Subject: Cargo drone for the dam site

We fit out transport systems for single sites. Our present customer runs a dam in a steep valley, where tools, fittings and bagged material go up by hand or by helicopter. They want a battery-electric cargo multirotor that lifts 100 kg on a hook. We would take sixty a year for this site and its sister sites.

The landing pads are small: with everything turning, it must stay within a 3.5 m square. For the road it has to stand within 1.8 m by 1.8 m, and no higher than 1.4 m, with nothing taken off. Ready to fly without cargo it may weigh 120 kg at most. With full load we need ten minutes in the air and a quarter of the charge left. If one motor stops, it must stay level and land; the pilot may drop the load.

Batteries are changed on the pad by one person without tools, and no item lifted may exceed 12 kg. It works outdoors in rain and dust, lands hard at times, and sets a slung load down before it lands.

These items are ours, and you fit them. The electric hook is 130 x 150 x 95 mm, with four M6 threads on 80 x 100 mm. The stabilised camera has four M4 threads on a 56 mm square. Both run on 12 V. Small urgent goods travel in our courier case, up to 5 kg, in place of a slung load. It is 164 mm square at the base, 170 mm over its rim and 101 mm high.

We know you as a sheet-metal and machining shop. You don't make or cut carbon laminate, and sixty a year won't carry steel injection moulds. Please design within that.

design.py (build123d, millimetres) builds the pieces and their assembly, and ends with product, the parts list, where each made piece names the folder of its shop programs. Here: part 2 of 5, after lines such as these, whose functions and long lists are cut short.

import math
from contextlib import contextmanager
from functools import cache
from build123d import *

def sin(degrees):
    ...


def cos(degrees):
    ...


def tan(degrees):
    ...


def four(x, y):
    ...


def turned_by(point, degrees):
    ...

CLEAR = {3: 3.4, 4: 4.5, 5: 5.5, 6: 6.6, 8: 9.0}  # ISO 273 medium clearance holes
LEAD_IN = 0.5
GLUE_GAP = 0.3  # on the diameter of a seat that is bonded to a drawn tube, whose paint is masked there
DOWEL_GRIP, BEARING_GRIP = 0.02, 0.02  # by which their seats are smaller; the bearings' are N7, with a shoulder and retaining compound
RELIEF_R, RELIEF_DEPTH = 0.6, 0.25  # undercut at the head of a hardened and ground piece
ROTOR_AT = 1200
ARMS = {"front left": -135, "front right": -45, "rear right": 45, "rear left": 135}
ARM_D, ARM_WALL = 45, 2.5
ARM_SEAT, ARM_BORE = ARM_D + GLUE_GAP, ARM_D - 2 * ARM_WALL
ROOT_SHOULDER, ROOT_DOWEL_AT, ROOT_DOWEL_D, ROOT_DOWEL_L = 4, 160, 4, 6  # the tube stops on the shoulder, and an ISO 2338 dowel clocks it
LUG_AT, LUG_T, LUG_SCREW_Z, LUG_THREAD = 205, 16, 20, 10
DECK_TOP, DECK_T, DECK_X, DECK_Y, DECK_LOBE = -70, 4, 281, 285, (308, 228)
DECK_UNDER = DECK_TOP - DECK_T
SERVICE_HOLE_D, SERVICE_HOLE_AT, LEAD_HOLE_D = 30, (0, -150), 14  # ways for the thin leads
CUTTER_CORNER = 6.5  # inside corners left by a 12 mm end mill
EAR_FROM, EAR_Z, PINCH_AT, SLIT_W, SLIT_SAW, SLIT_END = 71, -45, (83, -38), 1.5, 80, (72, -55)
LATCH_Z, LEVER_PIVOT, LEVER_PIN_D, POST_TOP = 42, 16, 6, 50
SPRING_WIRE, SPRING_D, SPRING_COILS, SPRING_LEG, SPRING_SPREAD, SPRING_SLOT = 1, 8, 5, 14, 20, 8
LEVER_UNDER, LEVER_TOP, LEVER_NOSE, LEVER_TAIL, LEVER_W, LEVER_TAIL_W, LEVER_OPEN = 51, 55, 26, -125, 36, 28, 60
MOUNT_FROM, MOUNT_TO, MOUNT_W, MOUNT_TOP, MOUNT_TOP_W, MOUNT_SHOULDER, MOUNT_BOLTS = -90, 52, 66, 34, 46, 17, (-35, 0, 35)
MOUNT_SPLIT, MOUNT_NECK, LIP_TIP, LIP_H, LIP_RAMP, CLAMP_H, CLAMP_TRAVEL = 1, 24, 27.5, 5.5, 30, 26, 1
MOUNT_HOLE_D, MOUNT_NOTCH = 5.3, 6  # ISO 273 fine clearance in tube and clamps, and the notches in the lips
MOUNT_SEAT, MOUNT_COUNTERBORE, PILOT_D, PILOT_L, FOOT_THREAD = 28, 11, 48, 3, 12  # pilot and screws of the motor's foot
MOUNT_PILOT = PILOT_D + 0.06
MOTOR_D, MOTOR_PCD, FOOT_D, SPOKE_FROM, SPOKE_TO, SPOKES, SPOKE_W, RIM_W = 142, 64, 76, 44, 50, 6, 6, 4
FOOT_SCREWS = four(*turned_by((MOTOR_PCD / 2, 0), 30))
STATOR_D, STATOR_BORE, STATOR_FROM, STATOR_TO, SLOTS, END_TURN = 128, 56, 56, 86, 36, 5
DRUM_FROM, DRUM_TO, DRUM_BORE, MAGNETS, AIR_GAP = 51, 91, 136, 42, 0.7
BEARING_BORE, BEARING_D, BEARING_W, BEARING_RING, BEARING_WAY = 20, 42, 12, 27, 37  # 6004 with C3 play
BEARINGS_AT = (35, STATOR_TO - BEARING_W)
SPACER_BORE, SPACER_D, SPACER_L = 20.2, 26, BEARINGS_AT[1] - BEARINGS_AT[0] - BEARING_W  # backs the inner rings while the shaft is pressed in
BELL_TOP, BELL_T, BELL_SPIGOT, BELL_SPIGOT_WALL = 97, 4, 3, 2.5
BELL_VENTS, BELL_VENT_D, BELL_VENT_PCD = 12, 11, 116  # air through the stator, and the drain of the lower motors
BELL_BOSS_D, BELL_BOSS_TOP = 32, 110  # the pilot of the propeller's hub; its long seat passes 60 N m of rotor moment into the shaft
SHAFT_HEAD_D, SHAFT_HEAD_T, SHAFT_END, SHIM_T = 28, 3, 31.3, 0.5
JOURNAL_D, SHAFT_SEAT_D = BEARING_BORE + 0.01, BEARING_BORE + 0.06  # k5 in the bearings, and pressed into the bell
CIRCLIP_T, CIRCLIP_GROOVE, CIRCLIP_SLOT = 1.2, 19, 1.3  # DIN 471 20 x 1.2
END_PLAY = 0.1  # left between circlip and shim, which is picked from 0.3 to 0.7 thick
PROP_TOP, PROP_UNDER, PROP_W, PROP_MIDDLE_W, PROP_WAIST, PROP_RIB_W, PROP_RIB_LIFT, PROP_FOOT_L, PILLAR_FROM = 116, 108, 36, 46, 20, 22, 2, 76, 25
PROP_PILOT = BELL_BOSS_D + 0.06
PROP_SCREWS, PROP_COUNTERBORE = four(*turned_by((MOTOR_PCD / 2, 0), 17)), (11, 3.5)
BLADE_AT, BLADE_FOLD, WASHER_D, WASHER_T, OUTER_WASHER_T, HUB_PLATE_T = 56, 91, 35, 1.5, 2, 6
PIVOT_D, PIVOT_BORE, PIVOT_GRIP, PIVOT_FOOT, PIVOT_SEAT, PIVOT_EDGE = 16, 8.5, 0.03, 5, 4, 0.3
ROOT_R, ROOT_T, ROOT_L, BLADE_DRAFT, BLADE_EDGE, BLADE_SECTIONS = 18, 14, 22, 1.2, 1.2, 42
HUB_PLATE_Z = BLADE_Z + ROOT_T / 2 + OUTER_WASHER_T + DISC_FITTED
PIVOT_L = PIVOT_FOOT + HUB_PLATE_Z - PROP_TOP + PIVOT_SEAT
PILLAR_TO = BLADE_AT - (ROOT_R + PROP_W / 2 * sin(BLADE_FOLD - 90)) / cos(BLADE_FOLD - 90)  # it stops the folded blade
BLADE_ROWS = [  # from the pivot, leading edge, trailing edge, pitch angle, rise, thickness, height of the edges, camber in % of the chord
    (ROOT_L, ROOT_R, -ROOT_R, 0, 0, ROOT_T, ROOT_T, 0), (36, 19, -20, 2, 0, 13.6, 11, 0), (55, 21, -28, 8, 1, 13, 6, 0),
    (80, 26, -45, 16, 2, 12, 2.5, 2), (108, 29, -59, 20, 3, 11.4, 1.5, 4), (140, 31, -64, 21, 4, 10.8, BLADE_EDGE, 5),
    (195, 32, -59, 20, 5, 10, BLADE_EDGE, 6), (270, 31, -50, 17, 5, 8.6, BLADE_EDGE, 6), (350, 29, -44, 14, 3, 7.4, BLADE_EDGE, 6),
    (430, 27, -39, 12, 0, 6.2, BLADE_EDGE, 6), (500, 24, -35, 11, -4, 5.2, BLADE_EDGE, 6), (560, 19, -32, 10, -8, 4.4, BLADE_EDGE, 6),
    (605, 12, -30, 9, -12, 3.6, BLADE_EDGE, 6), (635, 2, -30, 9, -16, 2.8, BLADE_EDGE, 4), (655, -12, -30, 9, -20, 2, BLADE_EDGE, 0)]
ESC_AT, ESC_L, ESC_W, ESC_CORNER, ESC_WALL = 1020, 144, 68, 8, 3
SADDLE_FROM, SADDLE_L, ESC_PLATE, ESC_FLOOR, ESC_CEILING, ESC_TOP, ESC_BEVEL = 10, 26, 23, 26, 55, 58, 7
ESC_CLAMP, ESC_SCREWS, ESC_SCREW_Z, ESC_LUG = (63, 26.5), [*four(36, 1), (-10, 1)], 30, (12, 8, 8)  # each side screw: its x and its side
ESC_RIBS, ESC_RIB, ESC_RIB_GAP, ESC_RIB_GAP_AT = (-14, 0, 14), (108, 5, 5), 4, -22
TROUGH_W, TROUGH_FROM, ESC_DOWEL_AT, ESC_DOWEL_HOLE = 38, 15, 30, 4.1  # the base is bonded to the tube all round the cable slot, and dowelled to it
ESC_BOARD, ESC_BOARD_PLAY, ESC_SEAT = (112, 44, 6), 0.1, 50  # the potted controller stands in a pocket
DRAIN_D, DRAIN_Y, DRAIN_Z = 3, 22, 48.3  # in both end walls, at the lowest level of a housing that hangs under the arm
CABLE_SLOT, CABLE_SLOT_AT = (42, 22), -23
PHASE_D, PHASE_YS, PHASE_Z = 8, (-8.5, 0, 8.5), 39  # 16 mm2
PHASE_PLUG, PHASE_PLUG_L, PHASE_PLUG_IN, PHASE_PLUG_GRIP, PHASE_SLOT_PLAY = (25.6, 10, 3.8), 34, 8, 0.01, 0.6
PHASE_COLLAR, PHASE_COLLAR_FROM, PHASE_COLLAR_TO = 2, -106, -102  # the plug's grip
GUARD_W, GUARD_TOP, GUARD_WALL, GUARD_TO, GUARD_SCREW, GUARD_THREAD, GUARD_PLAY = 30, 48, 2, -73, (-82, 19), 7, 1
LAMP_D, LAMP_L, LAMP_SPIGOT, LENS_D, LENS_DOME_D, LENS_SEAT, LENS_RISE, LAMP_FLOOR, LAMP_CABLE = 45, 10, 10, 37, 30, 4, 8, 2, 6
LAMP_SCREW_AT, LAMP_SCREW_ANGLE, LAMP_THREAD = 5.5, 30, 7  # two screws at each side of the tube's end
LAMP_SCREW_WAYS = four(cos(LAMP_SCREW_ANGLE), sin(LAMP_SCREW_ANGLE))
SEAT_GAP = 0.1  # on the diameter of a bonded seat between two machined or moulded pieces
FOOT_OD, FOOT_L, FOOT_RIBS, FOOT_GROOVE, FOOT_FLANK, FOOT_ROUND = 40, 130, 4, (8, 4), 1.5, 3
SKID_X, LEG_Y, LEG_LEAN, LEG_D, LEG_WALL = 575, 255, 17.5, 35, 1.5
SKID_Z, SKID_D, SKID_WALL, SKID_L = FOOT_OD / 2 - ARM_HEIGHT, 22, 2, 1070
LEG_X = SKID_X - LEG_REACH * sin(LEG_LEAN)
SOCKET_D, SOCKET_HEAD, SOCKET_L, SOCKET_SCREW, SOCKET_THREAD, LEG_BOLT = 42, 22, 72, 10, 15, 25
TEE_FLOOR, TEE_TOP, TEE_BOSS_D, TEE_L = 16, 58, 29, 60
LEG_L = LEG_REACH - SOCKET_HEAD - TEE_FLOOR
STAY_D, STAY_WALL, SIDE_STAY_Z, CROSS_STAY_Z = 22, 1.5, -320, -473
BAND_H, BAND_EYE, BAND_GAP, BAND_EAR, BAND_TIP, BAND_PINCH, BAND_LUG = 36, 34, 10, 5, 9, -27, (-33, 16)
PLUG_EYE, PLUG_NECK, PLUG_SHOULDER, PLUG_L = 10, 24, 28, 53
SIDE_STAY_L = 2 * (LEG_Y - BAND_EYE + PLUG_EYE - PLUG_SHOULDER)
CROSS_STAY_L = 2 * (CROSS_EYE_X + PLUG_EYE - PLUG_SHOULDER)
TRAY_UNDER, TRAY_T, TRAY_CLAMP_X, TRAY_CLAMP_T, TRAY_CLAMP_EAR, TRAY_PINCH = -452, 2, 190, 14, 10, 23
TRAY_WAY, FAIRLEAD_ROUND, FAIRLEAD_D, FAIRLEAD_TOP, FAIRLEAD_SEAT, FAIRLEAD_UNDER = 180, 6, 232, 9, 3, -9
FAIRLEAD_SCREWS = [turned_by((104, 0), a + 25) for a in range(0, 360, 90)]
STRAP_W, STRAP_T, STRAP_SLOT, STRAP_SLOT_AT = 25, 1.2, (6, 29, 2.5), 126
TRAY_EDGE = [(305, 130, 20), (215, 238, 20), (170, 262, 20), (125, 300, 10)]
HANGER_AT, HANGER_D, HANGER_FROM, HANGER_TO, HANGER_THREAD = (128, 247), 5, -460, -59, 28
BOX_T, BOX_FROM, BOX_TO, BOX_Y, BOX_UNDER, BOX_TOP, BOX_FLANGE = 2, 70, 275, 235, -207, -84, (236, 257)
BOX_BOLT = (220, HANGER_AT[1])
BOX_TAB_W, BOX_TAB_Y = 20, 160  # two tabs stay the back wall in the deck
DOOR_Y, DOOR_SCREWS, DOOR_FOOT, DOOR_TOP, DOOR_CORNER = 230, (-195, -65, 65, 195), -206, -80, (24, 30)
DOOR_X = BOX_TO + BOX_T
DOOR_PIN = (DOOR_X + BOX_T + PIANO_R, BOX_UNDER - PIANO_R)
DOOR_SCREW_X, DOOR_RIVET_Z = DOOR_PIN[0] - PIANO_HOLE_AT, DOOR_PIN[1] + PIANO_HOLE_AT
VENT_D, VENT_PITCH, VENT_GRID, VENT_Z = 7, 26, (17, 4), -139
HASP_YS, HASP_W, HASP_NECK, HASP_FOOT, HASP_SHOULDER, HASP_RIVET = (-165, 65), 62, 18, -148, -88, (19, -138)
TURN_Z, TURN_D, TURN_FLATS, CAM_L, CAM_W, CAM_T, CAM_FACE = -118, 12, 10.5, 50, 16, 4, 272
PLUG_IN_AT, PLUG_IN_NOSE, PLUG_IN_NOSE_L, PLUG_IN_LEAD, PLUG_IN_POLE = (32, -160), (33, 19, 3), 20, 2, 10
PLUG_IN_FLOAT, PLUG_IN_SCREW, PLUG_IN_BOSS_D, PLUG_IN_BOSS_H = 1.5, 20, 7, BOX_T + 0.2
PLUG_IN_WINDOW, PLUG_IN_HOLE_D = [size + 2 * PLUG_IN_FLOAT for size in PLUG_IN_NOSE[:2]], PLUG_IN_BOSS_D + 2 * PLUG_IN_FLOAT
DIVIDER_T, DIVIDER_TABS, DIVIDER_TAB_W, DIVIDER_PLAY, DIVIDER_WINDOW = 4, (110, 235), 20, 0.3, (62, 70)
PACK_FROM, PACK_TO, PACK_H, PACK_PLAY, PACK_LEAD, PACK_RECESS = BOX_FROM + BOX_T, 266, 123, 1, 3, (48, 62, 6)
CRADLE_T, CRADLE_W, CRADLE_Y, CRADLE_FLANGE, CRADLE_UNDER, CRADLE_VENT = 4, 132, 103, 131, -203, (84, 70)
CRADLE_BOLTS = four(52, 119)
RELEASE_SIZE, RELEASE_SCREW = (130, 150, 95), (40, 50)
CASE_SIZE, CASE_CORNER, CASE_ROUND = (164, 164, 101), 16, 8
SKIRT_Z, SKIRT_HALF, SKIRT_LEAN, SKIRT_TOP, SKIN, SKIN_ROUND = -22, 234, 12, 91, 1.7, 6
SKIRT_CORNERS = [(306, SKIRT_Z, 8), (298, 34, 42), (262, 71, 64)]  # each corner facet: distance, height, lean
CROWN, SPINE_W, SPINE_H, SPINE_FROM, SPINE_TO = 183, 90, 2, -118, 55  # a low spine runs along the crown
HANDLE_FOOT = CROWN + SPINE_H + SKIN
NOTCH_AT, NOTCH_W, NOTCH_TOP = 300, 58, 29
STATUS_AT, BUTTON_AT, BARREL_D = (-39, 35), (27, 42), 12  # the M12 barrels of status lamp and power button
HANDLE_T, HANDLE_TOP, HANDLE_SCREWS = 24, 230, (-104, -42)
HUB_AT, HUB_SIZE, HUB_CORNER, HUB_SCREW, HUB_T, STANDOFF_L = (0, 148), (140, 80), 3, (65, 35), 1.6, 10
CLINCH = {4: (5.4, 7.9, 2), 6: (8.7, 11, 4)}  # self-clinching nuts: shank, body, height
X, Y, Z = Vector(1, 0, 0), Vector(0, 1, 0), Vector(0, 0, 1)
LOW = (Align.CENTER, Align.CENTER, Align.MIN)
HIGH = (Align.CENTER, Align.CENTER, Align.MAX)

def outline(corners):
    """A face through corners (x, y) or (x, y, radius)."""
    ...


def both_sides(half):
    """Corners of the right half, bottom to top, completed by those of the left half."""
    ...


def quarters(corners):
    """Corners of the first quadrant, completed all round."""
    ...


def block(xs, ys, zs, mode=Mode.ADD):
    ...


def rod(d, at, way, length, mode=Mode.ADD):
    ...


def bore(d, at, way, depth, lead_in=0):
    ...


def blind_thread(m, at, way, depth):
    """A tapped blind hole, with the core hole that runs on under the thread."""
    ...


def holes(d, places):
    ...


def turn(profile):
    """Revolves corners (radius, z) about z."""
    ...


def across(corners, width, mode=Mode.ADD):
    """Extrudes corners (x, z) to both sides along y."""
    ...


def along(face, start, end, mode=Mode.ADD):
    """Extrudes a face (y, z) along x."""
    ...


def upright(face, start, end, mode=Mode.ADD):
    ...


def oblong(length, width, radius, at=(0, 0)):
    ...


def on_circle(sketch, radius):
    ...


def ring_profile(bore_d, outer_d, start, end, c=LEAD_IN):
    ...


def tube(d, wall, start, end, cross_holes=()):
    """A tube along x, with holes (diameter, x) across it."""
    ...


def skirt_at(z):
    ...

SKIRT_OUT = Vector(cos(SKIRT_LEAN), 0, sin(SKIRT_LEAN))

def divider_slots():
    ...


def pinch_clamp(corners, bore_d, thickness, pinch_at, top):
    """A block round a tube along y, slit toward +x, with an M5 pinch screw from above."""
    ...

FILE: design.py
@cache
def latch_spring_path():
    """About z: one leg toward -x on the floor of the slot, the coils, and the other leg under the lever."""
    turns, pitch = SPRING_COILS + (180 - SPRING_SPREAD) / 360, 1.05 * SPRING_WIRE
    coil = Edge.make_helix(pitch, turns * pitch, SPRING_D / 2, (0, 0, -turns * pitch / 2)).rotate(Axis.Z, -90)
    return Wire([Edge.make_line(coil @ 0 - coil % 0 * SPRING_LEG, coil @ 0), coil, Edge.make_line(coil @ 1, coil @ 1 + coil % 1 * SPRING_LEG)])


@cache
def make_latch_spring():
    path = latch_spring_path()
    with BuildPart() as spring:
        with BuildSketch(Plane(path @ 0, z_dir=path % 0)):
            Circle(SPRING_WIRE / 2)
        sweep(path=path)
    return spring.part


E_CLIP_GROOVE, E_CLIP_D, E_CLIP_T = 4, 9, 0.7  # DIN 6799
PIN_PLAY, PIN_END_PLAY, PIN_HEAD, PIN_TAIL = 0.04, 0.2, 2.5, 3.5
LEVER_PIN_GROOVE = (E_CLIP_GROOVE, -LEVER_W - PIN_END_PLAY - E_CLIP_T - 0.05, -LEVER_W - PIN_END_PLAY)  # diameter, and the z of both flanks


def lever_pin_profile():
    """The head's face is at z = 0 and the shank points to -z."""
    r, head, c, end = (LEVER_PIN_D - PIN_PLAY) / 2, LEVER_PIN_D / 2 + PIN_HEAD, LEAD_IN, -LEVER_W - PIN_TAIL
    return [(0, end), (r - c, end), (r, end + c), (r, 0), (head, 0), (head, PIN_HEAD - c), (head - c, PIN_HEAD), (0, PIN_HEAD)]


def groove(d, start, end):
    turn_out = [(d / 2, start), (d, start), (d, end), (d / 2, end)]
    revolve(Plane.XZ * outline(turn_out), Axis.Z, mode=Mode.SUBTRACT)


def relief(r, z):
    """A rounded undercut, where a shank of radius r meets its head at z."""
    floor, low = r - RELIEF_DEPTH, z - 2 * RELIEF_R
    rod(2 * (floor + RELIEF_R), (0, 0, z), -Z, RELIEF_R)
    revolve(Plane.XZ * outline([(floor, z, RELIEF_R), (floor, low, RELIEF_R), (2 * r, low), (2 * r, z)]), Axis.Z, mode=Mode.SUBTRACT)


@cache
def make_lever_pin():
    with BuildPart() as pin:
        turn(lever_pin_profile())
        relief((LEVER_PIN_D - PIN_PLAY) / 2, 0)
        groove(*LEVER_PIN_GROOVE)
    return pin.part


# ---------------------------------------------------------------- drive unit

def on_ramp(y):
    """A corner on the ramp that a lip and a clamp share."""
    return (y, LIP_H + (LIP_TIP - y) * tan(LIP_RAMP), 0.5)


@cache
def mount_section(seat_d=ARM_D):
    half, split, groove_top = MOUNT_W / 2, MOUNT_SPLIT / 2, CLAMP_H / 2 + CLAMP_TRAVEL
    with BuildSketch() as section:
        add(outline(both_sides([(LIP_TIP, split, 0.5), on_ramp(LIP_TIP), on_ramp(MOUNT_NECK), (MOUNT_NECK, groove_top, 0.5), (half, groove_top, 1),
                                (half, MOUNT_SHOULDER, 6), (MOUNT_TOP_W / 2, MOUNT_TOP, 1)])))
        Circle(seat_d / 2, mode=Mode.SUBTRACT)
    return section.sketch


def clamp_section():
    jaw = [(MOUNT_W / 2, CLAMP_H / 2, 1), (MOUNT_NECK + CLAMP_TRAVEL, CLAMP_H / 2, 0.5), on_ramp(MOUNT_NECK + CLAMP_TRAVEL), on_ramp(LIP_TIP + CLAMP_TRAVEL)]
    return outline(jaw + [(y, -z, r) for y, z, r in reversed(jaw)])


GUARD_SCREWS = [(GUARD_SCREW[0], y) for y in (GUARD_SCREW[1], -GUARD_SCREW[1])]


@cache
def make_mount_half():
    with BuildPart() as mount:
        along(mount_section(), MOUNT_FROM, MOUNT_TO)
        upright(Face(Wire.make_circle(MOUNT_PILOT / 2)), MOUNT_TOP - PILOT_L - 1, MOUNT_TOP, Mode.SUBTRACT)
        for x, y in FOOT_SCREWS:
            bore(CLEAR[6], (x, y, 0), Z, MOUNT_TOP)
            bore(MOUNT_COUNTERBORE, (x, y, 0), Z, MOUNT_SEAT)
        for x in MOUNT_BOLTS:
            block((x - MOUNT_NOTCH / 2, x + MOUNT_NOTCH / 2), (-MOUNT_W, MOUNT_W), (0, MOUNT_NOTCH / 2), Mode.SUBTRACT)
        for x, y in GUARD_SCREWS:
            blind_thread(3, (x, y, MOUNT_TOP), -Z, GUARD_THREAD)
    return mount.part


@cache
def make_mount_clamp():
    with BuildPart() as clamp:
        along(clamp_section(), MOUNT_FROM, MOUNT_TO)
        for x in MOUNT_BOLTS:
            bore(MOUNT_HOLE_D, (x, 0, 0), Y, MOUNT_W)
    return clamp.part


SPACER_PROFILE = ring_profile(SPACER_BORE, SPACER_D, 0, SPACER_L)


@cache
def make_bearing_spacer():
    """Of aluminium like the motor's base, so that both grow alike."""
    with BuildPart() as spacer:
        turn(SPACER_PROFILE)
    return spacer.part


def motor_base_profile():
    c, end, seat, way, column = LEAD_IN, MOUNT_TOP - PILOT_L, (BEARING_D - BEARING_GRIP) / 2, BEARING_WAY / 2, (STATOR_BORE - 0.06) / 2
    return [(seat + c, end), (PILOT_D / 2 - c, end), (PILOT_D / 2, end + c), (PILOT_D / 2, MOUNT_TOP), (FOOT_D / 2 - 1, MOUNT_TOP), (FOOT_D / 2, MOUNT_TOP + 1),
            (FOOT_D / 2, SPOKE_FROM),
            (MOTOR_D / 2 - 1.5, SPOKE_FROM), (MOTOR_D / 2, SPOKE_FROM + 1.5), (MOTOR_D / 2, SPOKE_TO), (FOOT_D / 2, SPOKE_TO), (FOOT_D / 2 - 6, STATOR_FROM),
            (column, STATOR_FROM),
            (column, STATOR_TO - 1), (column - 1, STATOR_TO), (seat + c, STATOR_TO), (seat, STATOR_TO - c), (seat, BEARINGS_AT[1]), (way, BEARINGS_AT[1]),
            (way, BEARINGS_AT[0] + BEARING_W), (seat, BEARINGS_AT[0] + BEARING_W), (seat, end + c)]


@cache
def motor_windows():
    with BuildSketch() as windows:
        Circle(MOTOR_D / 2 - RIM_W)
        Circle(FOOT_D / 2 + 1, mode=Mode.SUBTRACT)
        for k in range(SPOKES // 2):
            Rectangle(SPOKE_W, MOTOR_D, rotation=k * 360 / SPOKES, mode=Mode.SUBTRACT)
        fillet([v for v in windows.vertices() if abs(v.Y) > 1e-4], 5.5)
    return windows.sketch


@cache
def make_motor_base():
    with BuildPart() as base:
        turn(motor_base_profile())
        upright(motor_windows(), SPOKE_FROM, SPOKE_TO, Mode.SUBTRACT)
        for x, y in FOOT_SCREWS:
            blind_thread(6, (x, y, MOUNT_TOP), Z, FOOT_THREAD)
    return base.part


BELL_HUB = STATOR_TO + 1
BELL_HOLLOW = (FOOT_D / 2 + 1, DRUM_BORE / 2 - BELL_SPIGOT_WALL)  # radii of the room for the end windings
BELL_VENT_PLACES = [turned_by((BELL_VENT_PCD / 2, 0), (k + 0.5) * 360 / BELL_VENTS) for k in range(BELL_VENTS)]


def bell_profile():
    c, r, spigot, boss, top = LEAD_IN, BEARING_BORE / 2, (DRUM_BORE - 0.06) / 2, BELL_BOSS_D / 2, BELL_BOSS_TOP
    low = DRUM_TO - BELL_SPIGOT
    return [(r + c, STATOR_TO), (BEARING_RING / 2 - c, STATOR_TO), (BEARING_RING / 2 - c, BELL_HUB), (BELL_HOLLOW[0], BELL_HUB), (BELL_HOLLOW[0] + 1, low),
            (spigot - c, low), (spigot, low + c), (spigot, DRUM_TO),
            (MOTOR_D / 2, DRUM_TO), (MOTOR_D / 2, BELL_TOP - 2.5), (MOTOR_D / 2 - 1, BELL_TOP - 1.5), (MOTOR_D / 2 - 4, BELL_TOP - 1.5),
            (MOTOR_D / 2 - 5.5, BELL_TOP),
            (boss, BELL_TOP), (boss, top - c), (boss - c, top), (r + c, top), (r, top - c), (r, STATOR_TO + c)]


@cache
def make_motor_bell():
    inner, outer = BELL_HOLLOW
    with BuildPart() as bell:
        turn(bell_profile())
        revolve(Plane.XZ * outline([(inner, STATOR_TO), (outer, STATOR_TO), (outer, BELL_TOP - BELL_T), (inner, BELL_TOP - BELL_T)]), Axis.Z,
                mode=Mode.SUBTRACT)
        for x, y in PROP_SCREWS:
            bore(6, (x, y, STATOR_TO), Z, BELL_TOP - STATOR_TO)
        for x, y in BELL_VENT_PLACES:
            bore(BELL_VENT_D, (x, y, BELL_TOP), -Z, BELL_T)
    return bell.part


CIRCLIP_Z = BEARINGS_AT[0] - SHIM_T - END_PLAY - CIRCLIP_T
SHAFT_GROOVE = (CIRCLIP_GROOVE, CIRCLIP_Z, CIRCLIP_Z + CIRCLIP_SLOT)


def shaft_profile():
    c, r, press, head, under, top = LEAD_IN, JOURNAL_D / 2, SHAFT_SEAT_D / 2, SHAFT_HEAD_D / 2, BELL_BOSS_TOP, BELL_BOSS_TOP + SHAFT_HEAD_T
    return [(0, SHAFT_END), (r - c, SHAFT_END), (r, SHAFT_END + c), (r, STATOR_TO), (press, STATOR_TO + c), (press, under), (head, under), (head, top - c),
            (head - c, top), (0, top)]


@cache
def make_motor_shaft():
    with BuildPart() as shaft:
        turn(shaft_profile())
        relief(SHAFT_SEAT_D / 2, BELL_BOSS_TOP)
        groove(*SHAFT_GROOVE)
    return shaft.part


PIVOTS, PROP_END = [(BLADE_AT, 0), (-BLADE_AT, 0)], (BLADE_AT + PROP_W / 2, PROP_W / 2, PROP_W / 2)


@cache
def make_propeller_hub():
    rib, middle = PROP_RIB_W / 2, PROP_MIDDLE_W / 2
    with BuildPart() as hub:
        upright(outline(quarters([PROP_END, (42, PROP_W / 2, 15), (30, middle, 10)])), PROP_UNDER, PROP_TOP)
        upright(outline(quarters([(BLADE_AT + rib, rib, rib), (46, rib, 8), (30, middle - 1, 10)])), BELL_TOP, PROP_UNDER)
        for s in (1, -1):
            block((s * PROP_FOOT_L / 2, s * 2 * BLADE_AT), (-middle, middle), (BELL_TOP, BELL_TOP + PROP_RIB_LIFT), Mode.SUBTRACT)
            block((s * PILLAR_FROM, s * PILLAR_TO), (-PROP_W / 2, PROP_W / 2), (PROP_TOP, HUB_PLATE_Z))
        bore(PROP_PILOT, (0, 0, BELL_TOP), Z, PROP_TOP - BELL_TOP, LEAD_IN)
        for x, y in PIVOTS:
            bore(PIVOT_D, (x, y, PROP_TOP), -Z, PIVOT_FOOT, LEAD_IN)
            bore(8, (x, y, BELL_TOP), Z, PROP_TOP - BELL_TOP)
        for x, y in PROP_SCREWS:
            bore(CLEAR[6], (x, y, BELL_TOP), Z, HUB_PLATE_Z - BELL_TOP)
    return hub.part


def pivot_profile(stock=0):
    """stock is left outside and on top, for grinding."""
    c, hole, foot, journal = PIVOT_EDGE + stock, PIVOT_BORE / 2, (PIVOT_D + PIVOT_GRIP) / 2 + stock, (PIVOT_D - PIN_PLAY) / 2 + stock
    return [(hole, 0), (foot - c, 0), (foot, c), (foot, PIVOT_FOOT - PIVOT_EDGE), (journal, PIVOT_FOOT), (journal, PIVOT_L - c),
            (journal - c - stock, PIVOT_L + stock), (hole, PIVOT_L + stock)]


@cache
def make_pivot_sleeve():
    with BuildPart() as sleeve:
        turn(pivot_profile())
    return sleeve.part


def hub_plate_blank():
    with BuildPart() as blank:
        with BuildSketch():
            add(outline(quarters([PROP_END, (46, PROP_W / 2, 15), (36, 21, 10), (24, 21, 5), (18, PROP_WAIST / 2, 8)])))
            holes(CLEAR[6], PROP_SCREWS)
            holes(CLEAR[8], PIVOTS)
        extrude(amount=HUB_PLATE_T)
    return blank.part


@cache
def make_hub_plate():
    with BuildPart() as plate:
        add(hub_plate_blank())
        for x, y in PIVOTS:  # the seats tie both sleeves together against the pull of the blades
            bore(PIVOT_D, (x, y, 0), Z, PIVOT_SEAT, LEAD_IN)
        for x, y in PROP_SCREWS:
            bore(PROP_COUNTERBORE[0], (x, y, HUB_PLATE_T), -Z, PROP_COUNTERBORE[1])
    return plate.part


def blade_washer(t):
    with BuildPart() as washer:
        Cylinder(WASHER_D / 2, t, align=LOW)
        Hole((PIVOT_D + 0.3) / 2)
    return washer.part


@cache
def make_inner_washer():
    return blade_washer(WASHER_T)


@cache
def make_outer_washer():
    """Spreads the load of the disc spring's rim."""
    return blade_washer(OUTER_WASHER_T)


def blade_row(u):
    """The table of sections, faired by a cubic spline: u runs from 0 at the root to 1 at the tip."""
    first, last = BLADE_ROWS[0], BLADE_ROWS[-1]
    rows = [[2 * a - b for a, b in zip(first, BLADE_ROWS[1])], *BLADE_ROWS, [2 * a - b for a, b in zip(last, BLADE_ROWS[-2])]]
    k = min(int(u * (len(BLADE_ROWS) - 1)), len(BLADE_ROWS) - 2)
    t = u * (len(BLADE_ROWS) - 1) - k
    weights = [(1 - t) ** 3, 3 * t ** 3 - 6 * t ** 2 + 4, -3 * t ** 3 + 3 * t ** 2 + 3 * t + 1, t ** 3]
    return [sum(w * v for w, v in zip(weights, column)) / 6 for column in zip(*rows[k:k + 4])]


def blade_curves(u, hand):
    """Points on the back and on the face of one section, from the leading to the trailing edge."""
    x, lead, trail, pitch, rise, thick, edge, camber = blade_row(u)
    back, face = [], []
    for k in range(9):
        along_chord = (1 - cos(k * 22.5)) / 2
        swell = (thick - edge) * 2.6 * math.sqrt(along_chord) * (1 - along_chord)
        y, draw = lead + (trail - lead) * along_chord, edge * tan(BLADE_DRAFT) * (1 - 2 * along_chord)
        middle = rise + y * tan(pitch) + camber / 100 * (lead - trail) * (4 * along_chord * (1 - along_chord) - 0.5)
        back.append(Vector(x, hand * (y - draw), middle + edge / 2 + 0.8 * swell))
        face.append(Vector(x, hand * y, middle - edge / 2 - 0.2 * swell))
    return back, face


def through(points):
    return Edge.make_spline(points, parameters=list(range(len(points))))


def blade_wing(hand):
    sections = []
    for k in range(BLADE_SECTIONS + 1):
        back, face = blade_curves(k / BLADE_SECTIONS, hand)
        sections.append(Wire([through(back), Edge.make_line(back[-1], face[-1]), through(face[::-1]), Edge.make_line(face[0], back[0])]))
    return Solid.make_loft(sections)


def blade_root():
    top = ROOT_R - ROOT_T * tan(BLADE_DRAFT)
    with BuildPart() as root:
        along(outline(both_sides([(ROOT_R, -ROOT_T / 2), (top, ROOT_T / 2)])), 0, ROOT_L)
        add(Solid.make_cone(ROOT_R, top, ROOT_T, Plane((0, 0, -ROOT_T / 2), x_dir=Y), 180))
        bore(PIVOT_D, (0, 0, -ROOT_T / 2), Z, ROOT_T)
    return root.part


def blade(hand):
    with BuildPart() as part:
        add(blade_root())
        add(blade_wing(hand))
    return part.part


@cache
def make_blade_ccw():
    return blade(1)


@cache
def make_blade_cw():
    return blade(-1)


ESC_LUG_Y = ESC_W / 2 - ESC_WALL - 0.05
PHASE_PLUG_FROM = ESC_AT + ESC_BOARD[0] / 2 - PHASE_PLUG_IN - ROTOR_AT


def board_section(play=0):
    length, width, radius = ESC_BOARD
    return oblong(length + 2 * play, width + 2 * play, radius + play)


def phase_plug_section(play=0):
    width, high, radius = PHASE_PLUG
    return oblong(width + 2 * play, high + 2 * play, radius + play, (0, PHASE_Z))


@cache
def make_controller_base():
    """Two of them are bonded and screwed round the tube, and carry its moment past the cable slots; each has clearance holes on one side and threads on the other."""
    with BuildPart() as base:
        upright(oblong(ESC_L, ESC_W, ESC_CORNER), SADDLE_FROM, ESC_FLOOR)
        block((SADDLE_L - ESC_L / 2, ESC_L / 2 - SADDLE_L), (-ESC_W, ESC_W), (SADDLE_FROM, TROUGH_FROM), Mode.SUBTRACT)
        for s in (1, -1):
            upright(oblong(ESC_L - 2 * SADDLE_L, ESC_W, CUTTER_CORNER, (0, s * (TROUGH_W + ESC_W) / 2)), TROUGH_FROM, ESC_PLATE, Mode.SUBTRACT)
        bore(ARM_SEAT, (-ESC_L / 2, 0, 0), X, ESC_L)
        upright(oblong(*CABLE_SLOT, 8, (CABLE_SLOT_AT, 0)), TROUGH_FROM, ESC_FLOOR, Mode.SUBTRACT)
        bore(ROOT_DOWEL_D - DOWEL_GRIP, (ESC_DOWEL_AT, 0, ESC_FLOOR), -Z, ESC_FLOOR, LEAD_IN)
        for x, s in ESC_SCREWS:
            block((x - ESC_LUG[0] / 2, x + ESC_LUG[0] / 2), (s * ESC_LUG_Y, s * (ESC_LUG_Y - ESC_LUG[1])), (ESC_FLOOR, ESC_FLOOR + ESC_LUG[2]))
            bore(3, (x, s * ESC_LUG_Y, ESC_SCREW_Z), -s * Y, ESC_LUG[1])
        for x, y in four(*ESC_CLAMP):
            bore(CLEAR[4] if y > 0 else 4, (x, y, SADDLE_FROM), Z, ESC_FLOOR - SADDLE_FROM)
    return base.part


@cache
def make_controller_housing():
    with BuildPart() as housing:
        upright(oblong(ESC_L, ESC_W, ESC_CORNER), ESC_FLOOR, ESC_TOP)
        chamfer(housing.edges().group_by(Axis.Z)[-1], ESC_BEVEL)
        for y in ESC_RIBS:
            upright(oblong(*ESC_RIB[:2], ESC_RIB[1] / 2, (0, y)), ESC_TOP, ESC_TOP + ESC_RIB[2])
        block((ESC_RIB_GAP_AT - ESC_RIB_GAP / 2, ESC_RIB_GAP_AT + ESC_RIB_GAP / 2), (-ESC_W, ESC_W), (ESC_TOP, ESC_TOP + ESC_RIB[2]), Mode.SUBTRACT)
        upright(oblong(ESC_L - 2 * ESC_WALL, ESC_W - 2 * ESC_WALL, ESC_CORNER - ESC_WALL + 0.5), ESC_FLOOR, ESC_SEAT, Mode.SUBTRACT)
        upright(board_section(ESC_BOARD_PLAY), ESC_SEAT, ESC_CEILING, Mode.SUBTRACT)
        chamfer(housing.faces().filter_by_position(Axis.Z, ESC_SEAT, ESC_SEAT)[0].inner_wires()[0].edges(), LEAD_IN)
        for x, s in ESC_SCREWS:
            bore(CLEAR[3], (x, 0, ESC_SCREW_Z), s * Y, ESC_W)
        for s, y in four(1, DRAIN_Y):
            bore(DRAIN_D, (s * ESC_L / 2, y, DRAIN_Z), -s * X, ESC_WALL)
        along(phase_plug_section(PHASE_SLOT_PLAY), ESC_L / 2 - ESC_WALL, ESC_L / 2, Mode.SUBTRACT)
    return housing.part


@cache
def make_lead_guard():
    """Covers the phase leads. It stands clear of their plug, which floats on them; a step behind the plug's collar keeps it from backing out."""
    def arch(half, top, radius):
        return outline(both_sides([(half, MOUNT_TOP), (half, top, radius)]))

    def round_plug(by):
        return arch(PHASE_PLUG[0] / 2 + by, PHASE_Z + PHASE_PLUG[1] / 2 + by, PHASE_PLUG[2] + by)

    start, step, end = ESC_AT + ESC_L / 2 - ROTOR_AT + 0.5, PHASE_COLLAR_TO + GUARD_PLAY, PHASE_PLUG_FROM + PHASE_PLUG_L + GUARD_PLAY
    with BuildPart() as guard:
        along(arch(GUARD_W / 2, GUARD_TOP, 6), end, GUARD_TO)
        along(round_plug(PHASE_COLLAR + GUARD_PLAY + GUARD_WALL), start, end + GUARD_WALL)
        upright(oblong(14, MOUNT_TOP_W, 3, (GUARD_SCREW[0], 0)), MOUNT_TOP, MOUNT_TOP + GUARD_WALL)
        along(round_plug(PHASE_COLLAR + GUARD_PLAY), start, step, Mode.SUBTRACT)
        along(round_plug(GUARD_PLAY), step, end, Mode.SUBTRACT)
        along(arch(GUARD_W / 2 - GUARD_WALL, GUARD_TOP - GUARD_WALL, 4), end, GUARD_TO, Mode.SUBTRACT)
        for x, y in GUARD_SCREWS:
            bore(CLEAR[3], (x, y, MOUNT_TOP), Z, GUARD_WALL)
    return guard.part


LAMP_SPIGOT_R = (ARM_BORE - GLUE_GAP) / 2


def lamp_profile():
    c, spigot, seat, hole = LEAD_IN, LAMP_SPIGOT_R, (LENS_D + SEAT_GAP) / 2, LAMP_CABLE / 2
    return [(hole, -LAMP_SPIGOT), (spigot - c, -LAMP_SPIGOT), (spigot, c - LAMP_SPIGOT), (spigot, 0), (LAMP_D / 2, 0), (LAMP_D / 2, LAMP_L - 2),
            (LAMP_D / 2 - 2, LAMP_L),
            (seat + c, LAMP_L), (seat, LAMP_L - c), (seat, LAMP_L - LENS_SEAT), (seat - 2, LAMP_L - LENS_SEAT), (seat - 2, LAMP_FLOOR - LAMP_SPIGOT / 2),
            (hole, LAMP_FLOOR - LAMP_SPIGOT / 2)]


@cache
def make_lamp_body():
    with BuildPart() as body:
        turn(lamp_profile())
        for x, y in LAMP_SCREW_WAYS:
            blind_thread(3, (x * LAMP_SPIGOT_R, y * LAMP_SPIGOT_R, -LAMP_SCREW_AT), (-x, -y, 0), LAMP_THREAD)
    return body.part


LENS_R = ((LENS_DOME_D / 2) ** 2 + LENS_RISE ** 2) / (2 * LENS_RISE)


@cache
def make_lamp_lens():
    with BuildPart() as lens:
        with BuildSketch(Plane.XZ):
            with BuildLine():
                Polyline((0, LENS_SEAT + LENS_RISE), (0, 0), (LENS_D / 2 - LEAD_IN, 0), (LENS_D / 2, LEAD_IN), (LENS_D / 2, LENS_SEAT),
                         (LENS_DOME_D / 2, LENS_SEAT))
                RadiusArc((LENS_DOME_D / 2, LENS_SEAT), (0, LENS_SEAT + LENS_RISE), -LENS_R)
            make_face()
        revolve(axis=Axis.Z)
    return lens.part

# ---------------------------------------------------------------- landing gear

SOCKET_TOP = SOCKET_D / 2 * tan(LEG_LEAN) + 1
LEG_SEAT = LEG_D + GLUE_GAP
SOCKET_PROFILE = [(0, SOCKET_TOP), (0, -SOCKET_HEAD), (LEG_SEAT / 2, -SOCKET_HEAD), (LEG_SEAT / 2, LEAD_IN - SOCKET_L), (LEG_SEAT / 2 + LEAD_IN, -SOCKET_L),
                  (SOCKET_D / 2 - 1, -SOCKET_L), (SOCKET_D / 2, 1 - SOCKET_L), (SOCKET_D / 2, SOCKET_TOP)]
SOCKET_UP = Vector(sin(LEG_LEAN), 0, cos(LEG_LEAN))


@cache
def make_leg_socket():
    with BuildPart() as socket:
        turn(SOCKET_PROFILE)
        split(bisect_by=Plane((0, 0, 0), z_dir=SOCKET_UP), keep=Keep.BOTTOM)
        bore(CLEAR[5], (-SOCKET_D, 0, -SOCKET_HEAD - LEG_BOLT), X, 2 * SOCKET_D)
        for y in (SOCKET_SCREW, -SOCKET_SCREW):
            blind_thread(6, (0, y, 0), -SOCKET_UP, SOCKET_THREAD)
    return socket.part


LEG_HOLES = [(CLEAR[5], LEG_BOLT), (CLEAR[5], LEG_L - LEG_BOLT)]


@cache
def make_leg():
    return tube(LEG_D, LEG_WALL, 0, LEG_L, LEG_HOLES)


@cache
def make_skid():
    return tube(SKID_D, SKID_WALL, -SKID_L / 2, SKID_L / 2)


@cache
def make_skid_tee():
    half, low = SOCKET_D / 2, -TEE_BOSS_D / 2 - 0.5
    with BuildPart() as tee:
        across(both_sides([(12, low, 14), (half, 8, 10), (half, TEE_FLOOR)]), SOCKET_D)
        rod(TEE_BOSS_D - 2, (0, -TEE_L / 2, 0), Y, TEE_L)
        rod(SOCKET_D - 1, (0, 0, TEE_FLOOR), Z, TEE_TOP - TEE_FLOOR)
        bore(LEG_SEAT, (0, 0, TEE_TOP), -Z, TEE_TOP - TEE_FLOOR, LEAD_IN)
        bore(SKID_D + GLUE_GAP, (0, TEE_L / 2, 0), -Y, TEE_L, LEAD_IN)
        bore(CLEAR[5], (-SOCKET_D, 0, TEE_FLOOR + LEG_BOLT), X, 2 * SOCKET_D)
    return tee.part


@cache
def make_foot():
    width, depth = FOOT_GROOVE
    rib, r = (FOOT_L - (FOOT_RIBS - 1) * width) / FOOT_RIBS, FOOT_OD / 2
    corners = [(SKID_D / 2, FOOT_L / 2), (SKID_D / 2, -FOOT_L / 2)]
    for k in range(FOOT_RIBS):
        start = k * (rib + width) - FOOT_L / 2
        corners += [(r - depth, start - FOOT_FLANK), (r, start)] if k > 0 else [(r, start, FOOT_ROUND)]
        corners += [(r, start + rib), (r - depth, start + rib + FOOT_FLANK)] if k < FOOT_RIBS - 1 else [(r, start + rib, FOOT_ROUND)]
    with BuildPart() as foot:
        turn(corners)
    return foot.part


@cache
def band_section():
    with BuildSketch() as section:
        Circle(SOCKET_D / 2)
        Rectangle(BAND_EYE + BAND_TIP, BAND_GAP + 2 * BAND_EAR, align=(Align.MIN, Align.CENTER))
        Rectangle(-BAND_LUG[0], BAND_LUG[1], align=(Align.MAX, Align.CENTER))
        fillet(on_circle(section, SOCKET_D / 2), 4.5)
    return section.sketch


@cache
def make_leg_band():
    """A slit ring with a pinch screw at the back, and two ears for the tongue of a stay."""
    tip, root = BAND_EYE + BAND_TIP, SOCKET_D / 2 + 1
    with BuildPart() as band:
        upright(band_section(), -BAND_H / 2, BAND_H / 2)
        side = [(tip, 5, 6), (root, BAND_H / 2), (-root, BAND_H / 2), (BAND_LUG[0], 5, 5)]
        across(side + [(x, -z, *r) for x, z, *r in reversed(side)], 2 * SOCKET_D, Mode.INTERSECT)
        bore(LEG_D, (0, 0, BAND_H / 2), -Z, BAND_H, LEAD_IN)
        block((SOCKET_D / 2, tip), (-BAND_GAP / 2, BAND_GAP / 2), (-BAND_H, BAND_H), Mode.SUBTRACT)
        block((BAND_LUG[0], 0), (-SLIT_W / 2, SLIT_W / 2), (-BAND_H, BAND_H), Mode.SUBTRACT)
        bore(CLEAR[5], (BAND_PINCH, 0, 0), Y, BAND_LUG[1])
        bore(5, (BAND_PINCH, 0, 0), -Y, BAND_LUG[1])
        bore(CLEAR[5], (BAND_EYE, -SOCKET_D, 0), Y, 2 * SOCKET_D)
    return band.part


PLUG_SPIGOT = STAY_D - 2 * STAY_WALL - GLUE_GAP
PLUG_PROFILE = [(0, 0), (STAY_D / 2 - 3, 0), (STAY_D / 2, 3), (STAY_D / 2, PLUG_SHOULDER), (PLUG_SPIGOT / 2, PLUG_SHOULDER), (PLUG_SPIGOT / 2, PLUG_L - 1),
                (PLUG_SPIGOT / 2 - 1, PLUG_L), (0, PLUG_L)]


@cache
def make_stay_end():
    with BuildPart() as end:
        turn(PLUG_PROFILE)
        for s in (1, -1):
            block((s * (BAND_GAP - 0.06) / 2, s * STAY_D), (-STAY_D, STAY_D), (0, PLUG_NECK), Mode.SUBTRACT)
        bore(CLEAR[5], (-STAY_D, 0, PLUG_EYE), X, 2 * STAY_D)
    return end.part


@cache
def make_side_stay():
    return tube(STAY_D, STAY_WALL, -SIDE_STAY_L / 2, SIDE_STAY_L / 2)


@cache
def make_cross_stay():
    return tube(STAY_D, STAY_WALL, -CROSS_STAY_L / 2, CROSS_STAY_L / 2)


# ---------------------------------------------------------------- tray, battery boxes and load bracket

TRAY_SCREWS = four(TRAY_CLAMP_X, LEG_Y - TRAY_PINCH)
TRAY_CLAMP_TOP = TRAY_UNDER - CROSS_STAY_Z


@cache
def make_tray():
    with BuildPart() as tray:
        with BuildSketch():
            add(outline(quarters(TRAY_EDGE)))
            holes(CLEAR[5], four(*HANGER_AT) + TRAY_SCREWS)
            holes(CLEAR[4], FAIRLEAD_SCREWS)
            holes(TRAY_WAY + 2 * FAIRLEAD_ROUND + 1, [(0, 0)])
            for x in (STRAP_SLOT_AT, -STRAP_SLOT_AT):
                add(oblong(*STRAP_SLOT, (x, 0)), mode=Mode.SUBTRACT)
        extrude(amount=TRAY_T)
    return tray.part


@cache
def make_fairlead():
    """On the tray at z = 0; the corners of the case nest in its rim."""
    way, lip, r = TRAY_WAY / 2, TRAY_WAY / 2 + FAIRLEAD_ROUND, FAIRLEAD_D / 2
    with BuildPart() as ring:
        turn([(way, FAIRLEAD_UNDER, FAIRLEAD_ROUND - 1), (lip, FAIRLEAD_UNDER, 1), (lip, 0), (r, 0), (r, FAIRLEAD_TOP, 3), (way, FAIRLEAD_TOP, FAIRLEAD_ROUND - 1)])
        upright(oblong(CASE_SIZE[0] + 1, CASE_SIZE[1] + 1, CASE_CORNER + 0.5), FAIRLEAD_SEAT, FAIRLEAD_TOP, Mode.SUBTRACT)
        for x, y in FAIRLEAD_SCREWS:
            bore(CLEAR[4], (x, y, 0), Z, FAIRLEAD_TOP)
    return ring.part


@cache
def make_tray_clamp():
    r, tip = STAY_D / 2 + 4, TRAY_PINCH + 7
    return pinch_clamp([(-r, -r, r), (10, -r, 10), (17, -TRAY_CLAMP_EAR, 4), (tip, -TRAY_CLAMP_EAR, 2), (tip, TRAY_CLAMP_TOP, 1), (4, TRAY_CLAMP_TOP, 4),
                        (-r, 9, 12)], STAY_D, TRAY_CLAMP_T, TRAY_PINCH, TRAY_CLAMP_TOP)


@cache
def make_hanger():
    with BuildPart() as hanger:
        Cylinder(HANGER_D / 2, HANGER_TO - HANGER_FROM, align=LOW)
        chamfer(hanger.edges().filter_by(GeomType.CIRCLE), LEAD_IN)
    return hanger.part


def hat_section(half, under, flange, t):
    """A channel of outside half-width half, with flanges that lie under the deck; every bend has an inside radius of t."""
    outside = [(half, under, 2 * t), (half, DECK_UNDER - t, t), (flange, DECK_UNDER - t), (flange, DECK_UNDER), (half - t, DECK_UNDER, 2 * t),
               (half - t, under + t, t)]
    return outline(both_sides(outside))


@cache
def make_battery_box():
    t, floor = BOX_T, BOX_FROM + 2 * BOX_T
    with BuildPart() as box:
        along(hat_section(BOX_Y, BOX_UNDER, BOX_FLANGE[1], t), floor + t, BOX_TO)
        block((BOX_FLANGE[0], BOX_TO), (-DECK_Y, DECK_Y), (BOX_TOP, DECK_TOP), Mode.SUBTRACT)
        across([(floor + t, BOX_UNDER), (BOX_FROM, BOX_UNDER, 2 * t), (BOX_FROM, BOX_TOP), (BOX_FROM + t, BOX_TOP), (BOX_FROM + t, BOX_UNDER + t, t),
                (floor + t, BOX_UNDER + t)], 2 * (BOX_Y - 3 * t))
        for s in (1, -1):
            y, z = s * PLUG_IN_AT[0], PLUG_IN_AT[1]
            along(oblong(*PLUG_IN_WINDOW, 3, (y, z)), BOX_FROM, BOX_FROM + t, Mode.SUBTRACT)
            for dz in (PLUG_IN_SCREW, -PLUG_IN_SCREW):
                bore(PLUG_IN_HOLE_D, (BOX_FROM, y, z + dz), X, t)
            for x, y in (HANGER_AT, BOX_BOLT):
                bore(CLEAR[5], (x, s * y, DECK_UNDER), -Z, t)
            block((BOX_FROM, BOX_FROM + t), (s * BOX_TAB_Y - BOX_TAB_W / 2, s * BOX_TAB_Y + BOX_TAB_W / 2), (BOX_TOP, DECK_TOP))
        for y in DOOR_SCREWS:
            bore(CLINCH[4][0], (DOOR_SCREW_X, y, BOX_UNDER), Z, t)
        for slot in divider_slots():
            upright(slot, BOX_UNDER, BOX_UNDER + t, Mode.SUBTRACT)
    return box.part


@cache
def make_battery_divider():
    """Flat: its x and y are the aircraft's x and z. The notch passes the screw of a deck post."""
    start, floor, top = BOX_FROM + 3 * BOX_T, BOX_UNDER + BOX_T, DECK_UNDER - DIVIDER_PLAY
    length, middle = PACK_TO - start, (floor + top) / 2
    with BuildPart() as divider:
        with BuildSketch():
            add(outline([(start, floor, 2), (PACK_TO, floor, 10), (PACK_TO, top, 10), (start, top, 2)]))
            for x in DIVIDER_TABS:
                add(oblong(DIVIDER_TAB_W, DECK_TOP - BOX_UNDER, 1, (x, (DECK_TOP + BOX_UNDER) / 2)))
            for x in (start + length / 4, PACK_TO - length / 4):
                add(oblong(*DIVIDER_WINDOW, 12, (x, middle)), mode=Mode.SUBTRACT)
            add(oblong(14, 10, 2, (LUG_AT, DECK_UNDER)), mode=Mode.SUBTRACT)
        extrude(amount=DIVIDER_T)
    return divider.part


HASP_RIVETS = [(y + dy, HASP_RIVET[1]) for y in HASP_YS for dy in (HASP_RIVET[0], -HASP_RIVET[0])]
VENTS = [(y, z) for y in ((k - (VENT_GRID[0] - 1) / 2) * VENT_PITCH for k in range(VENT_GRID[0]))
         for z in (VENT_Z + (k - (VENT_GRID[1] - 1) / 2) * VENT_PITCH for k in range(VENT_GRID[1]))
         if z < HASP_FOOT - VENT_D or all(abs(y - hasp) > (HASP_W + VENT_D) / 2 for hasp in HASP_YS)]
RIVET_HOLE = 4.1


DOOR_RIVETS = [(y, DOOR_RIVET_Z) for y in DOOR_SCREWS]


def latch_hole(y):
    """With two flats, which keep the latch's barrel from turning."""
    with BuildSketch(mode=Mode.PRIVATE) as hole:
        with Locations((y, TURN_Z)):
            Circle(TURN_D / 2 + 0.1)
            Rectangle(TURN_FLATS + 0.2, 2 * TURN_D, mode=Mode.INTERSECT)
    return hole.sketch


@cache
def make_battery_door():
    """Flat, like the hasp: its x and y are the aircraft's y and z. The cut corners pass the leg bands."""
    with BuildPart() as door:
        with BuildSketch():
            add(outline(both_sides([(DOOR_Y, DOOR_FOOT, 2), (DOOR_Y, DOOR_TOP - DOOR_CORNER[1], 4), (DOOR_Y - DOOR_CORNER[0], DOOR_TOP - DOOR_CORNER[1] / 2, 4),
                                    (DOOR_Y - DOOR_CORNER[0], DOOR_TOP, 4)])))
            holes(VENT_D, VENTS)
            holes(RIVET_HOLE, HASP_RIVETS + DOOR_RIVETS)
            add([latch_hole(y) for y in HASP_YS], mode=Mode.SUBTRACT)
        extrude(amount=BOX_T)
    return door.part


@cache
def make_door_hasp():
    with BuildPart() as hasp:
        with BuildSketch():
            add(outline(both_sides([(HASP_W / 2, HASP_FOOT, 5), (HASP_W / 2, HASP_FOOT + 14, 10), (HASP_NECK / 2, HASP_SHOULDER, 8)])))
            holes(RIVET_HOLE, [(y, HASP_RIVET[1]) for y in (HASP_RIVET[0], -HASP_RIVET[0])])
            add(latch_hole(0), mode=Mode.SUBTRACT)
        extrude(amount=BOX_T)
    return hasp.part


def door_open():
    """The angle at which the door's top edge comes to rest on the side stay."""
    stay = Vector(LEG_X + (DECK_UNDER - SIDE_STAY_Z) * tan(LEG_LEAN), SIDE_STAY_Z) - Vector(DOOR_PIN)
    edge = Vector(DOOR_X + BOX_T, DOOR_TOP) - Vector(DOOR_PIN)
    short = math.acos((stay.length ** 2 + edge.length ** 2 - (STAY_D / 2) ** 2) / (2 * stay.length * edge.length))
    return round(edge.get_angle(stay) - math.degrees(short), 1)


CRADLE_VENT_Z = (DECK_UNDER + CRADLE_UNDER) / 2


@cache
def make_load_cradle():
    with BuildPart() as cradle:
        along(hat_section(CRADLE_Y, CRADLE_UNDER, CRADLE_FLANGE, CRADLE_T), -CRADLE_W / 2, CRADLE_W / 2)
        extrude(Plane.XZ * oblong(*CRADLE_VENT, 15, (0, CRADLE_VENT_Z)), CRADLE_FLANGE, both=True, mode=Mode.SUBTRACT)
        for x, y in CRADLE_BOLTS:
            bore(CLEAR[5], (x, y, DECK_UNDER), -Z, CRADLE_T)
        for x, y in four(*RELEASE_SCREW):
            bore(CLEAR[6], (x, y, CRADLE_UNDER), Z, CRADLE_T)
        bore(LEAD_HOLE_D, (0, 0, CRADLE_UNDER), Z, CRADLE_T)
    return cradle.part


# ---------------------------------------------------------------- canopy

FAR = 1200
TOOL_FOOT = SKIRT_Z - 12  # the forming tool runs on below the trimmed edge


def trimmed(solid, facets):
    """Cuts a solid back to facets (point, outward normal), leaving room for the rounding."""
    for point, normal in facets:
        normal = Vector(normal).normalized()
        solid = solid.split(Plane(Vector(point) - normal * SKIN_ROUND, z_dir=normal), Keep.BOTTOM)
    return solid


def facet(azimuth, distance, z, lean):
    return (*turned_by((distance, 0), azimuth), z), (*turned_by((cos(lean), 0), azimuth), sin(lean))


def arched(plane, start, middle, end, reach):
    """All that lies under an arc through three points of a plane."""
    low = TOOL_FOOT - 60
    arc = Edge.make_three_point_arc(start, middle, end)
    sides = [Edge.make_line(a, b) for a, b in ((end, (end[0], low)), ((end[0], low), (start[0], low)), ((start[0], low), start))]
    return Solid.extrude(plane.offset(-reach) * Face(Wire([arc, *sides])), plane.z_dir * 2 * reach)


@cache
def canopy_cores():
    """Skirt, dome, spine and nose, the three dents in them, and the raised chevrons in two of these, each before rounding."""
    r = SKIN_ROUND

    def stock(low):
        return Solid.make_box(FAR, FAR, FAR, Plane((-FAR / 2, -FAR / 2, low)))

    skirt = trimmed(stock(TOOL_FOOT - 20), [facet(a, SKIRT_HALF, SKIRT_Z, SKIRT_LEAN) for a in range(0, 360, 90)]
                    + [facet(a, *corner) for a in ARMS.values() for corner in SKIRT_CORNERS] + [facet(0, 0, SKIRT_TOP, 90)])
    dome = stock(40) & arched(Plane.YZ, (-215, 72 - r), (0, 196 - r), (215, 72 - r), FAR) & arched(Plane.XZ, (-260, 150 - r), (-40, 204 - r),
            (215, 84 - r), FAR)
    dome = trimmed(dome.solid(), [facet(0, 0, CROWN, 90), facet(0, 196, SKIRT_TOP, 22), facet(180, 122, CROWN, 8)]
                   + [facet(s * 90, 199, SKIRT_TOP, 14) for s in (1, -1)] + [facet(s * 42, 212, SKIRT_TOP, 26)
                           for s in (1, -1)] + [facet(s * 150, 180, SKIRT_TOP, 10) for s in (1, -1)])
    ridge = CROWN + SPINE_H
    spine = trimmed(stock(160), [facet(0, 0, ridge, 90), facet(180, -SPINE_FROM, ridge, 8), facet(0, SPINE_TO, ridge, 50)]
                    + [facet(s * 90, SPINE_W / 2, ridge, 45) for s in (1, -1)])
    nose = stock(36) & arched(Plane.YZ, (-160, 108 - r), (0, 192 - r), (160, 108 - r), FAR) & arched(Plane.XZ, (-240, 104 - r), (-170, 162 - r),
            (-80, 190 - r), FAR)
    nose = trimmed(nose.solid(), [facet(180, skirt_at(44) - 1, 44, 4), facet(0, -110, 100, 4)] + [facet(s * 102, 165, 90, 6) for s in (1, -1)]
                   + [((-212, s * 112, 108), (-0.5, s * 0.62, 0.6)) for s in (1, -1)])
    # The intake step in the nose, and a three-cornered dent in each flank of the dome
    dents = [trimmed(stock(0), [((0, 0, 156), (0.12, 0, -1)), ((-160, 0, 150), (1, 0, -0.4)), ((-260, 0, 0), -X),
                                ((0, 0, 220), Z)] + [((-160, s * 72, 150), (0.25, s, -0.9)) for s in (1, -1)])]
    for s in (1, -1):
        dents.append(trimmed(stock(0), [((0, s * 126, 151), (0, -s * 0.5, -0.86)), ((0, s * 104, 166), (0.12, -s, -0.6)),
                                        ((-72, s * 130, 152), (-1, -s * 0.25, -0.6)),
                                        ((0, s * 210, 0), (0, s, 0)), ((200, 0, 0), X), ((0, 0, 220), Z)]))
    chevrons = [trimmed(stock(100), [((0, s * 140, 149), (0, s * 0.6, 0.8)), ((0, s * 138, 150), (0, -s, 0.5)), ((5, s * 138, 150), (0.55, -s, 0.5)),
                                     ((-42, s * 145, 146), (-1, -s * 0.25, 0.5)), ((0, s * 176, 0), (0, s, 0))]) for s in (1, -1)]
    return [skirt, dome, spine, nose], dents, chevrons


@cache
def canopy_body(grow):
    """The canopy's inside (grow = 0) or outside (grow = SKIN) as a solid."""
    def rounded(core, radius):
        return offset(core, radius, kind=Kind.ARC, mode=Mode.PRIVATE).solid()

    cores, dents, chevrons = canopy_cores()
    first, *others = [rounded(core, SKIN_ROUND + grow) for core in cores]
    dented = first.fuse(*others).cut(*[rounded(dent, SKIN_ROUND - grow) for dent in dents])
    return dented.fuse(*[rounded(chevron, SKIN_ROUND + grow) for chevron in chevrons])


def on_skirt(azimuth, z, sideways=0):
    """A place on the outside of the skirt, with z square to it."""
    return Rot(0, 0, azimuth) * Location(Plane(Vector(skirt_at(z), sideways, z) + SKIRT_OUT * SKIN, x_dir=Y, z_dir=SKIRT_OUT))


CANOPY_SCREWS = [on_skirt(a, LUG_SCREW_Z) for a in range(0, 360, 90)]
STATUS_PLACE, BUTTON_PLACE = (on_skirt(-90, z, x) for x, z in (STATUS_AT, BUTTON_AT))
CANOPY_HOLES = [(CLEAR[4], place) for place in CANOPY_SCREWS] + [(BARREL_D + 0.2, place)
        for place in (STATUS_PLACE, BUTTON_PLACE)] + [(CLEAR[4], Pos(x, 0, HANDLE_FOOT)) for x in HANDLE_SCREWS]


@cache
def make_canopy():
    outside, inside = canopy_body(SKIN), canopy_body(0)
    with BuildPart() as canopy:
        add(outside)
        add(inside, mode=Mode.SUBTRACT)
        block((-FAR, FAR), (-FAR, FAR), (SKIRT_Z, -FAR), Mode.SUBTRACT)
        with Locations(*[Rot(0, 0, a) * Pos(NOTCH_AT, 0, NOTCH_TOP) for a in ARMS.values()]):
            Box(NOTCH_W, NOTCH_W, 2 * NOTCH_W, align=HIGH, mode=Mode.SUBTRACT)
        for d, place in CANOPY_HOLES:
            with Locations(place):
                Cylinder(d / 2, 4 * SKIN, mode=Mode.SUBTRACT)
    return canopy.part


@cache
def make_canopy_handle():
    foot, top = HANDLE_FOOT, HANDLE_TOP
    with BuildPart() as handle:
        across([(-114, foot), (-30, foot), (-38, foot + 24, 8), (-112, top, 40), (-178, top, 2), (-178, top - 6, 2), (-164, top - 6, 3)], HANDLE_T)
        across([(-112, foot + 13, 3), (-52, foot + 13, 2), (-54, foot + 20, 2), (-112, top - 10, 10), (-140, top - 10, 2)], 2 * HANDLE_T, Mode.SUBTRACT)
        for x in HANDLE_SCREWS:
            bore(3, (x, 0, foot), Z, 11)
    return handle.part


@cache
def make_hub_board():
    with BuildPart() as board:
        with BuildSketch():
            RectangleRounded(*HUB_SIZE, HUB_CORNER)
            holes(3.2, four(*HUB_SCREW))
        extrude(amount=HUB_T)
    return board.part


# ---------------------------------------------------------------- standard parts

CAP_HEAD = {3: 5.5, 4: 7, 5: 8.5, 6: 10}
BUTTON_HEAD = {3: 5.7, 4: 7.6, 5: 9.5, 6: 10.5, 8: 14}
NUT = {4: (7, 3.2, 5), 5: (8, 4.7, 6.2), 6: (10, 5.2, 7), 8: (13, 6.8, 9.2)}  # across flats, height, height with the nylon ring
PLAIN_WASHER = {5: (5.3, 10, 1), 8: (8.4, 16, 1.6), 10: (10.5, 20, 2)}  # ISO 7089
LARGE_WASHER = (4.3, 16, 1.2)


def hexagon(flats, start, end, mode=Mode.ADD):
    upright(outline([turned_by((flats / 2 / cos(30), 0), a) for a in range(0, 360, 60)]), start, end, mode)


def shank(m, length):
    c = min(0.12 * m, 0.6)
    return [(0, -length), (m / 2 - c, -length), (m / 2, c - length), (m / 2, 0)]


@cache
def make_cap_screw(m, length):
    r = CAP_HEAD[m] / 2
    with BuildPart() as screw:
        turn(shank(m, length) + [(r, 0), (r, 0.9 * m), (r - 0.1 * m, m), (0, m)])
        hexagon(0.8 * m, 0.45 * m, m, Mode.SUBTRACT)
    return screw.part


@cache
def make_button_screw(m, length):
    r, high = BUTTON_HEAD[m] / 2, 0.55 * m
    with BuildPart() as screw:
        turn(shank(m, length) + [(r, 0), (r, 0.15 * high), (0.9 * r, 0.42 * high), (0.42 * r, high), (0, high)])
        hexagon(0.6 * m, 0.35 * high, high, Mode.SUBTRACT)
    return screw.part


SHOULDER_SCREW_D = 10  # shoulder diameter, h8
SHOULDER_SCREW_L = 40  # shoulder length, +0.25 / 0
SHOULDER_SCREW_M = 8  # thread, major diameter
SHOULDER_SCREW_PITCH = 1.25  # thread pitch
SHOULDER_SCREW_B = 13  # thread length below the shoulder, neck included
SHOULDER_SCREW_NECK = 6.25  # neck diameter between thread and shoulder
SHOULDER_SCREW_NECKW = 2.8  # neck length, without thread
SHOULDER_SCREW_RELIEF = 2  # grinding relief under the head, where the shoulder doesn't guide
SHOULDER_SCREW_HEAD = 16  # head diameter
SHOULDER_SCREW_K = 7  # head height
SHOULDER_SCREW_HEX = 5  # hexagon socket, across flats
SHOULDER_SCREW_SOCKET = 4.2  # socket depth
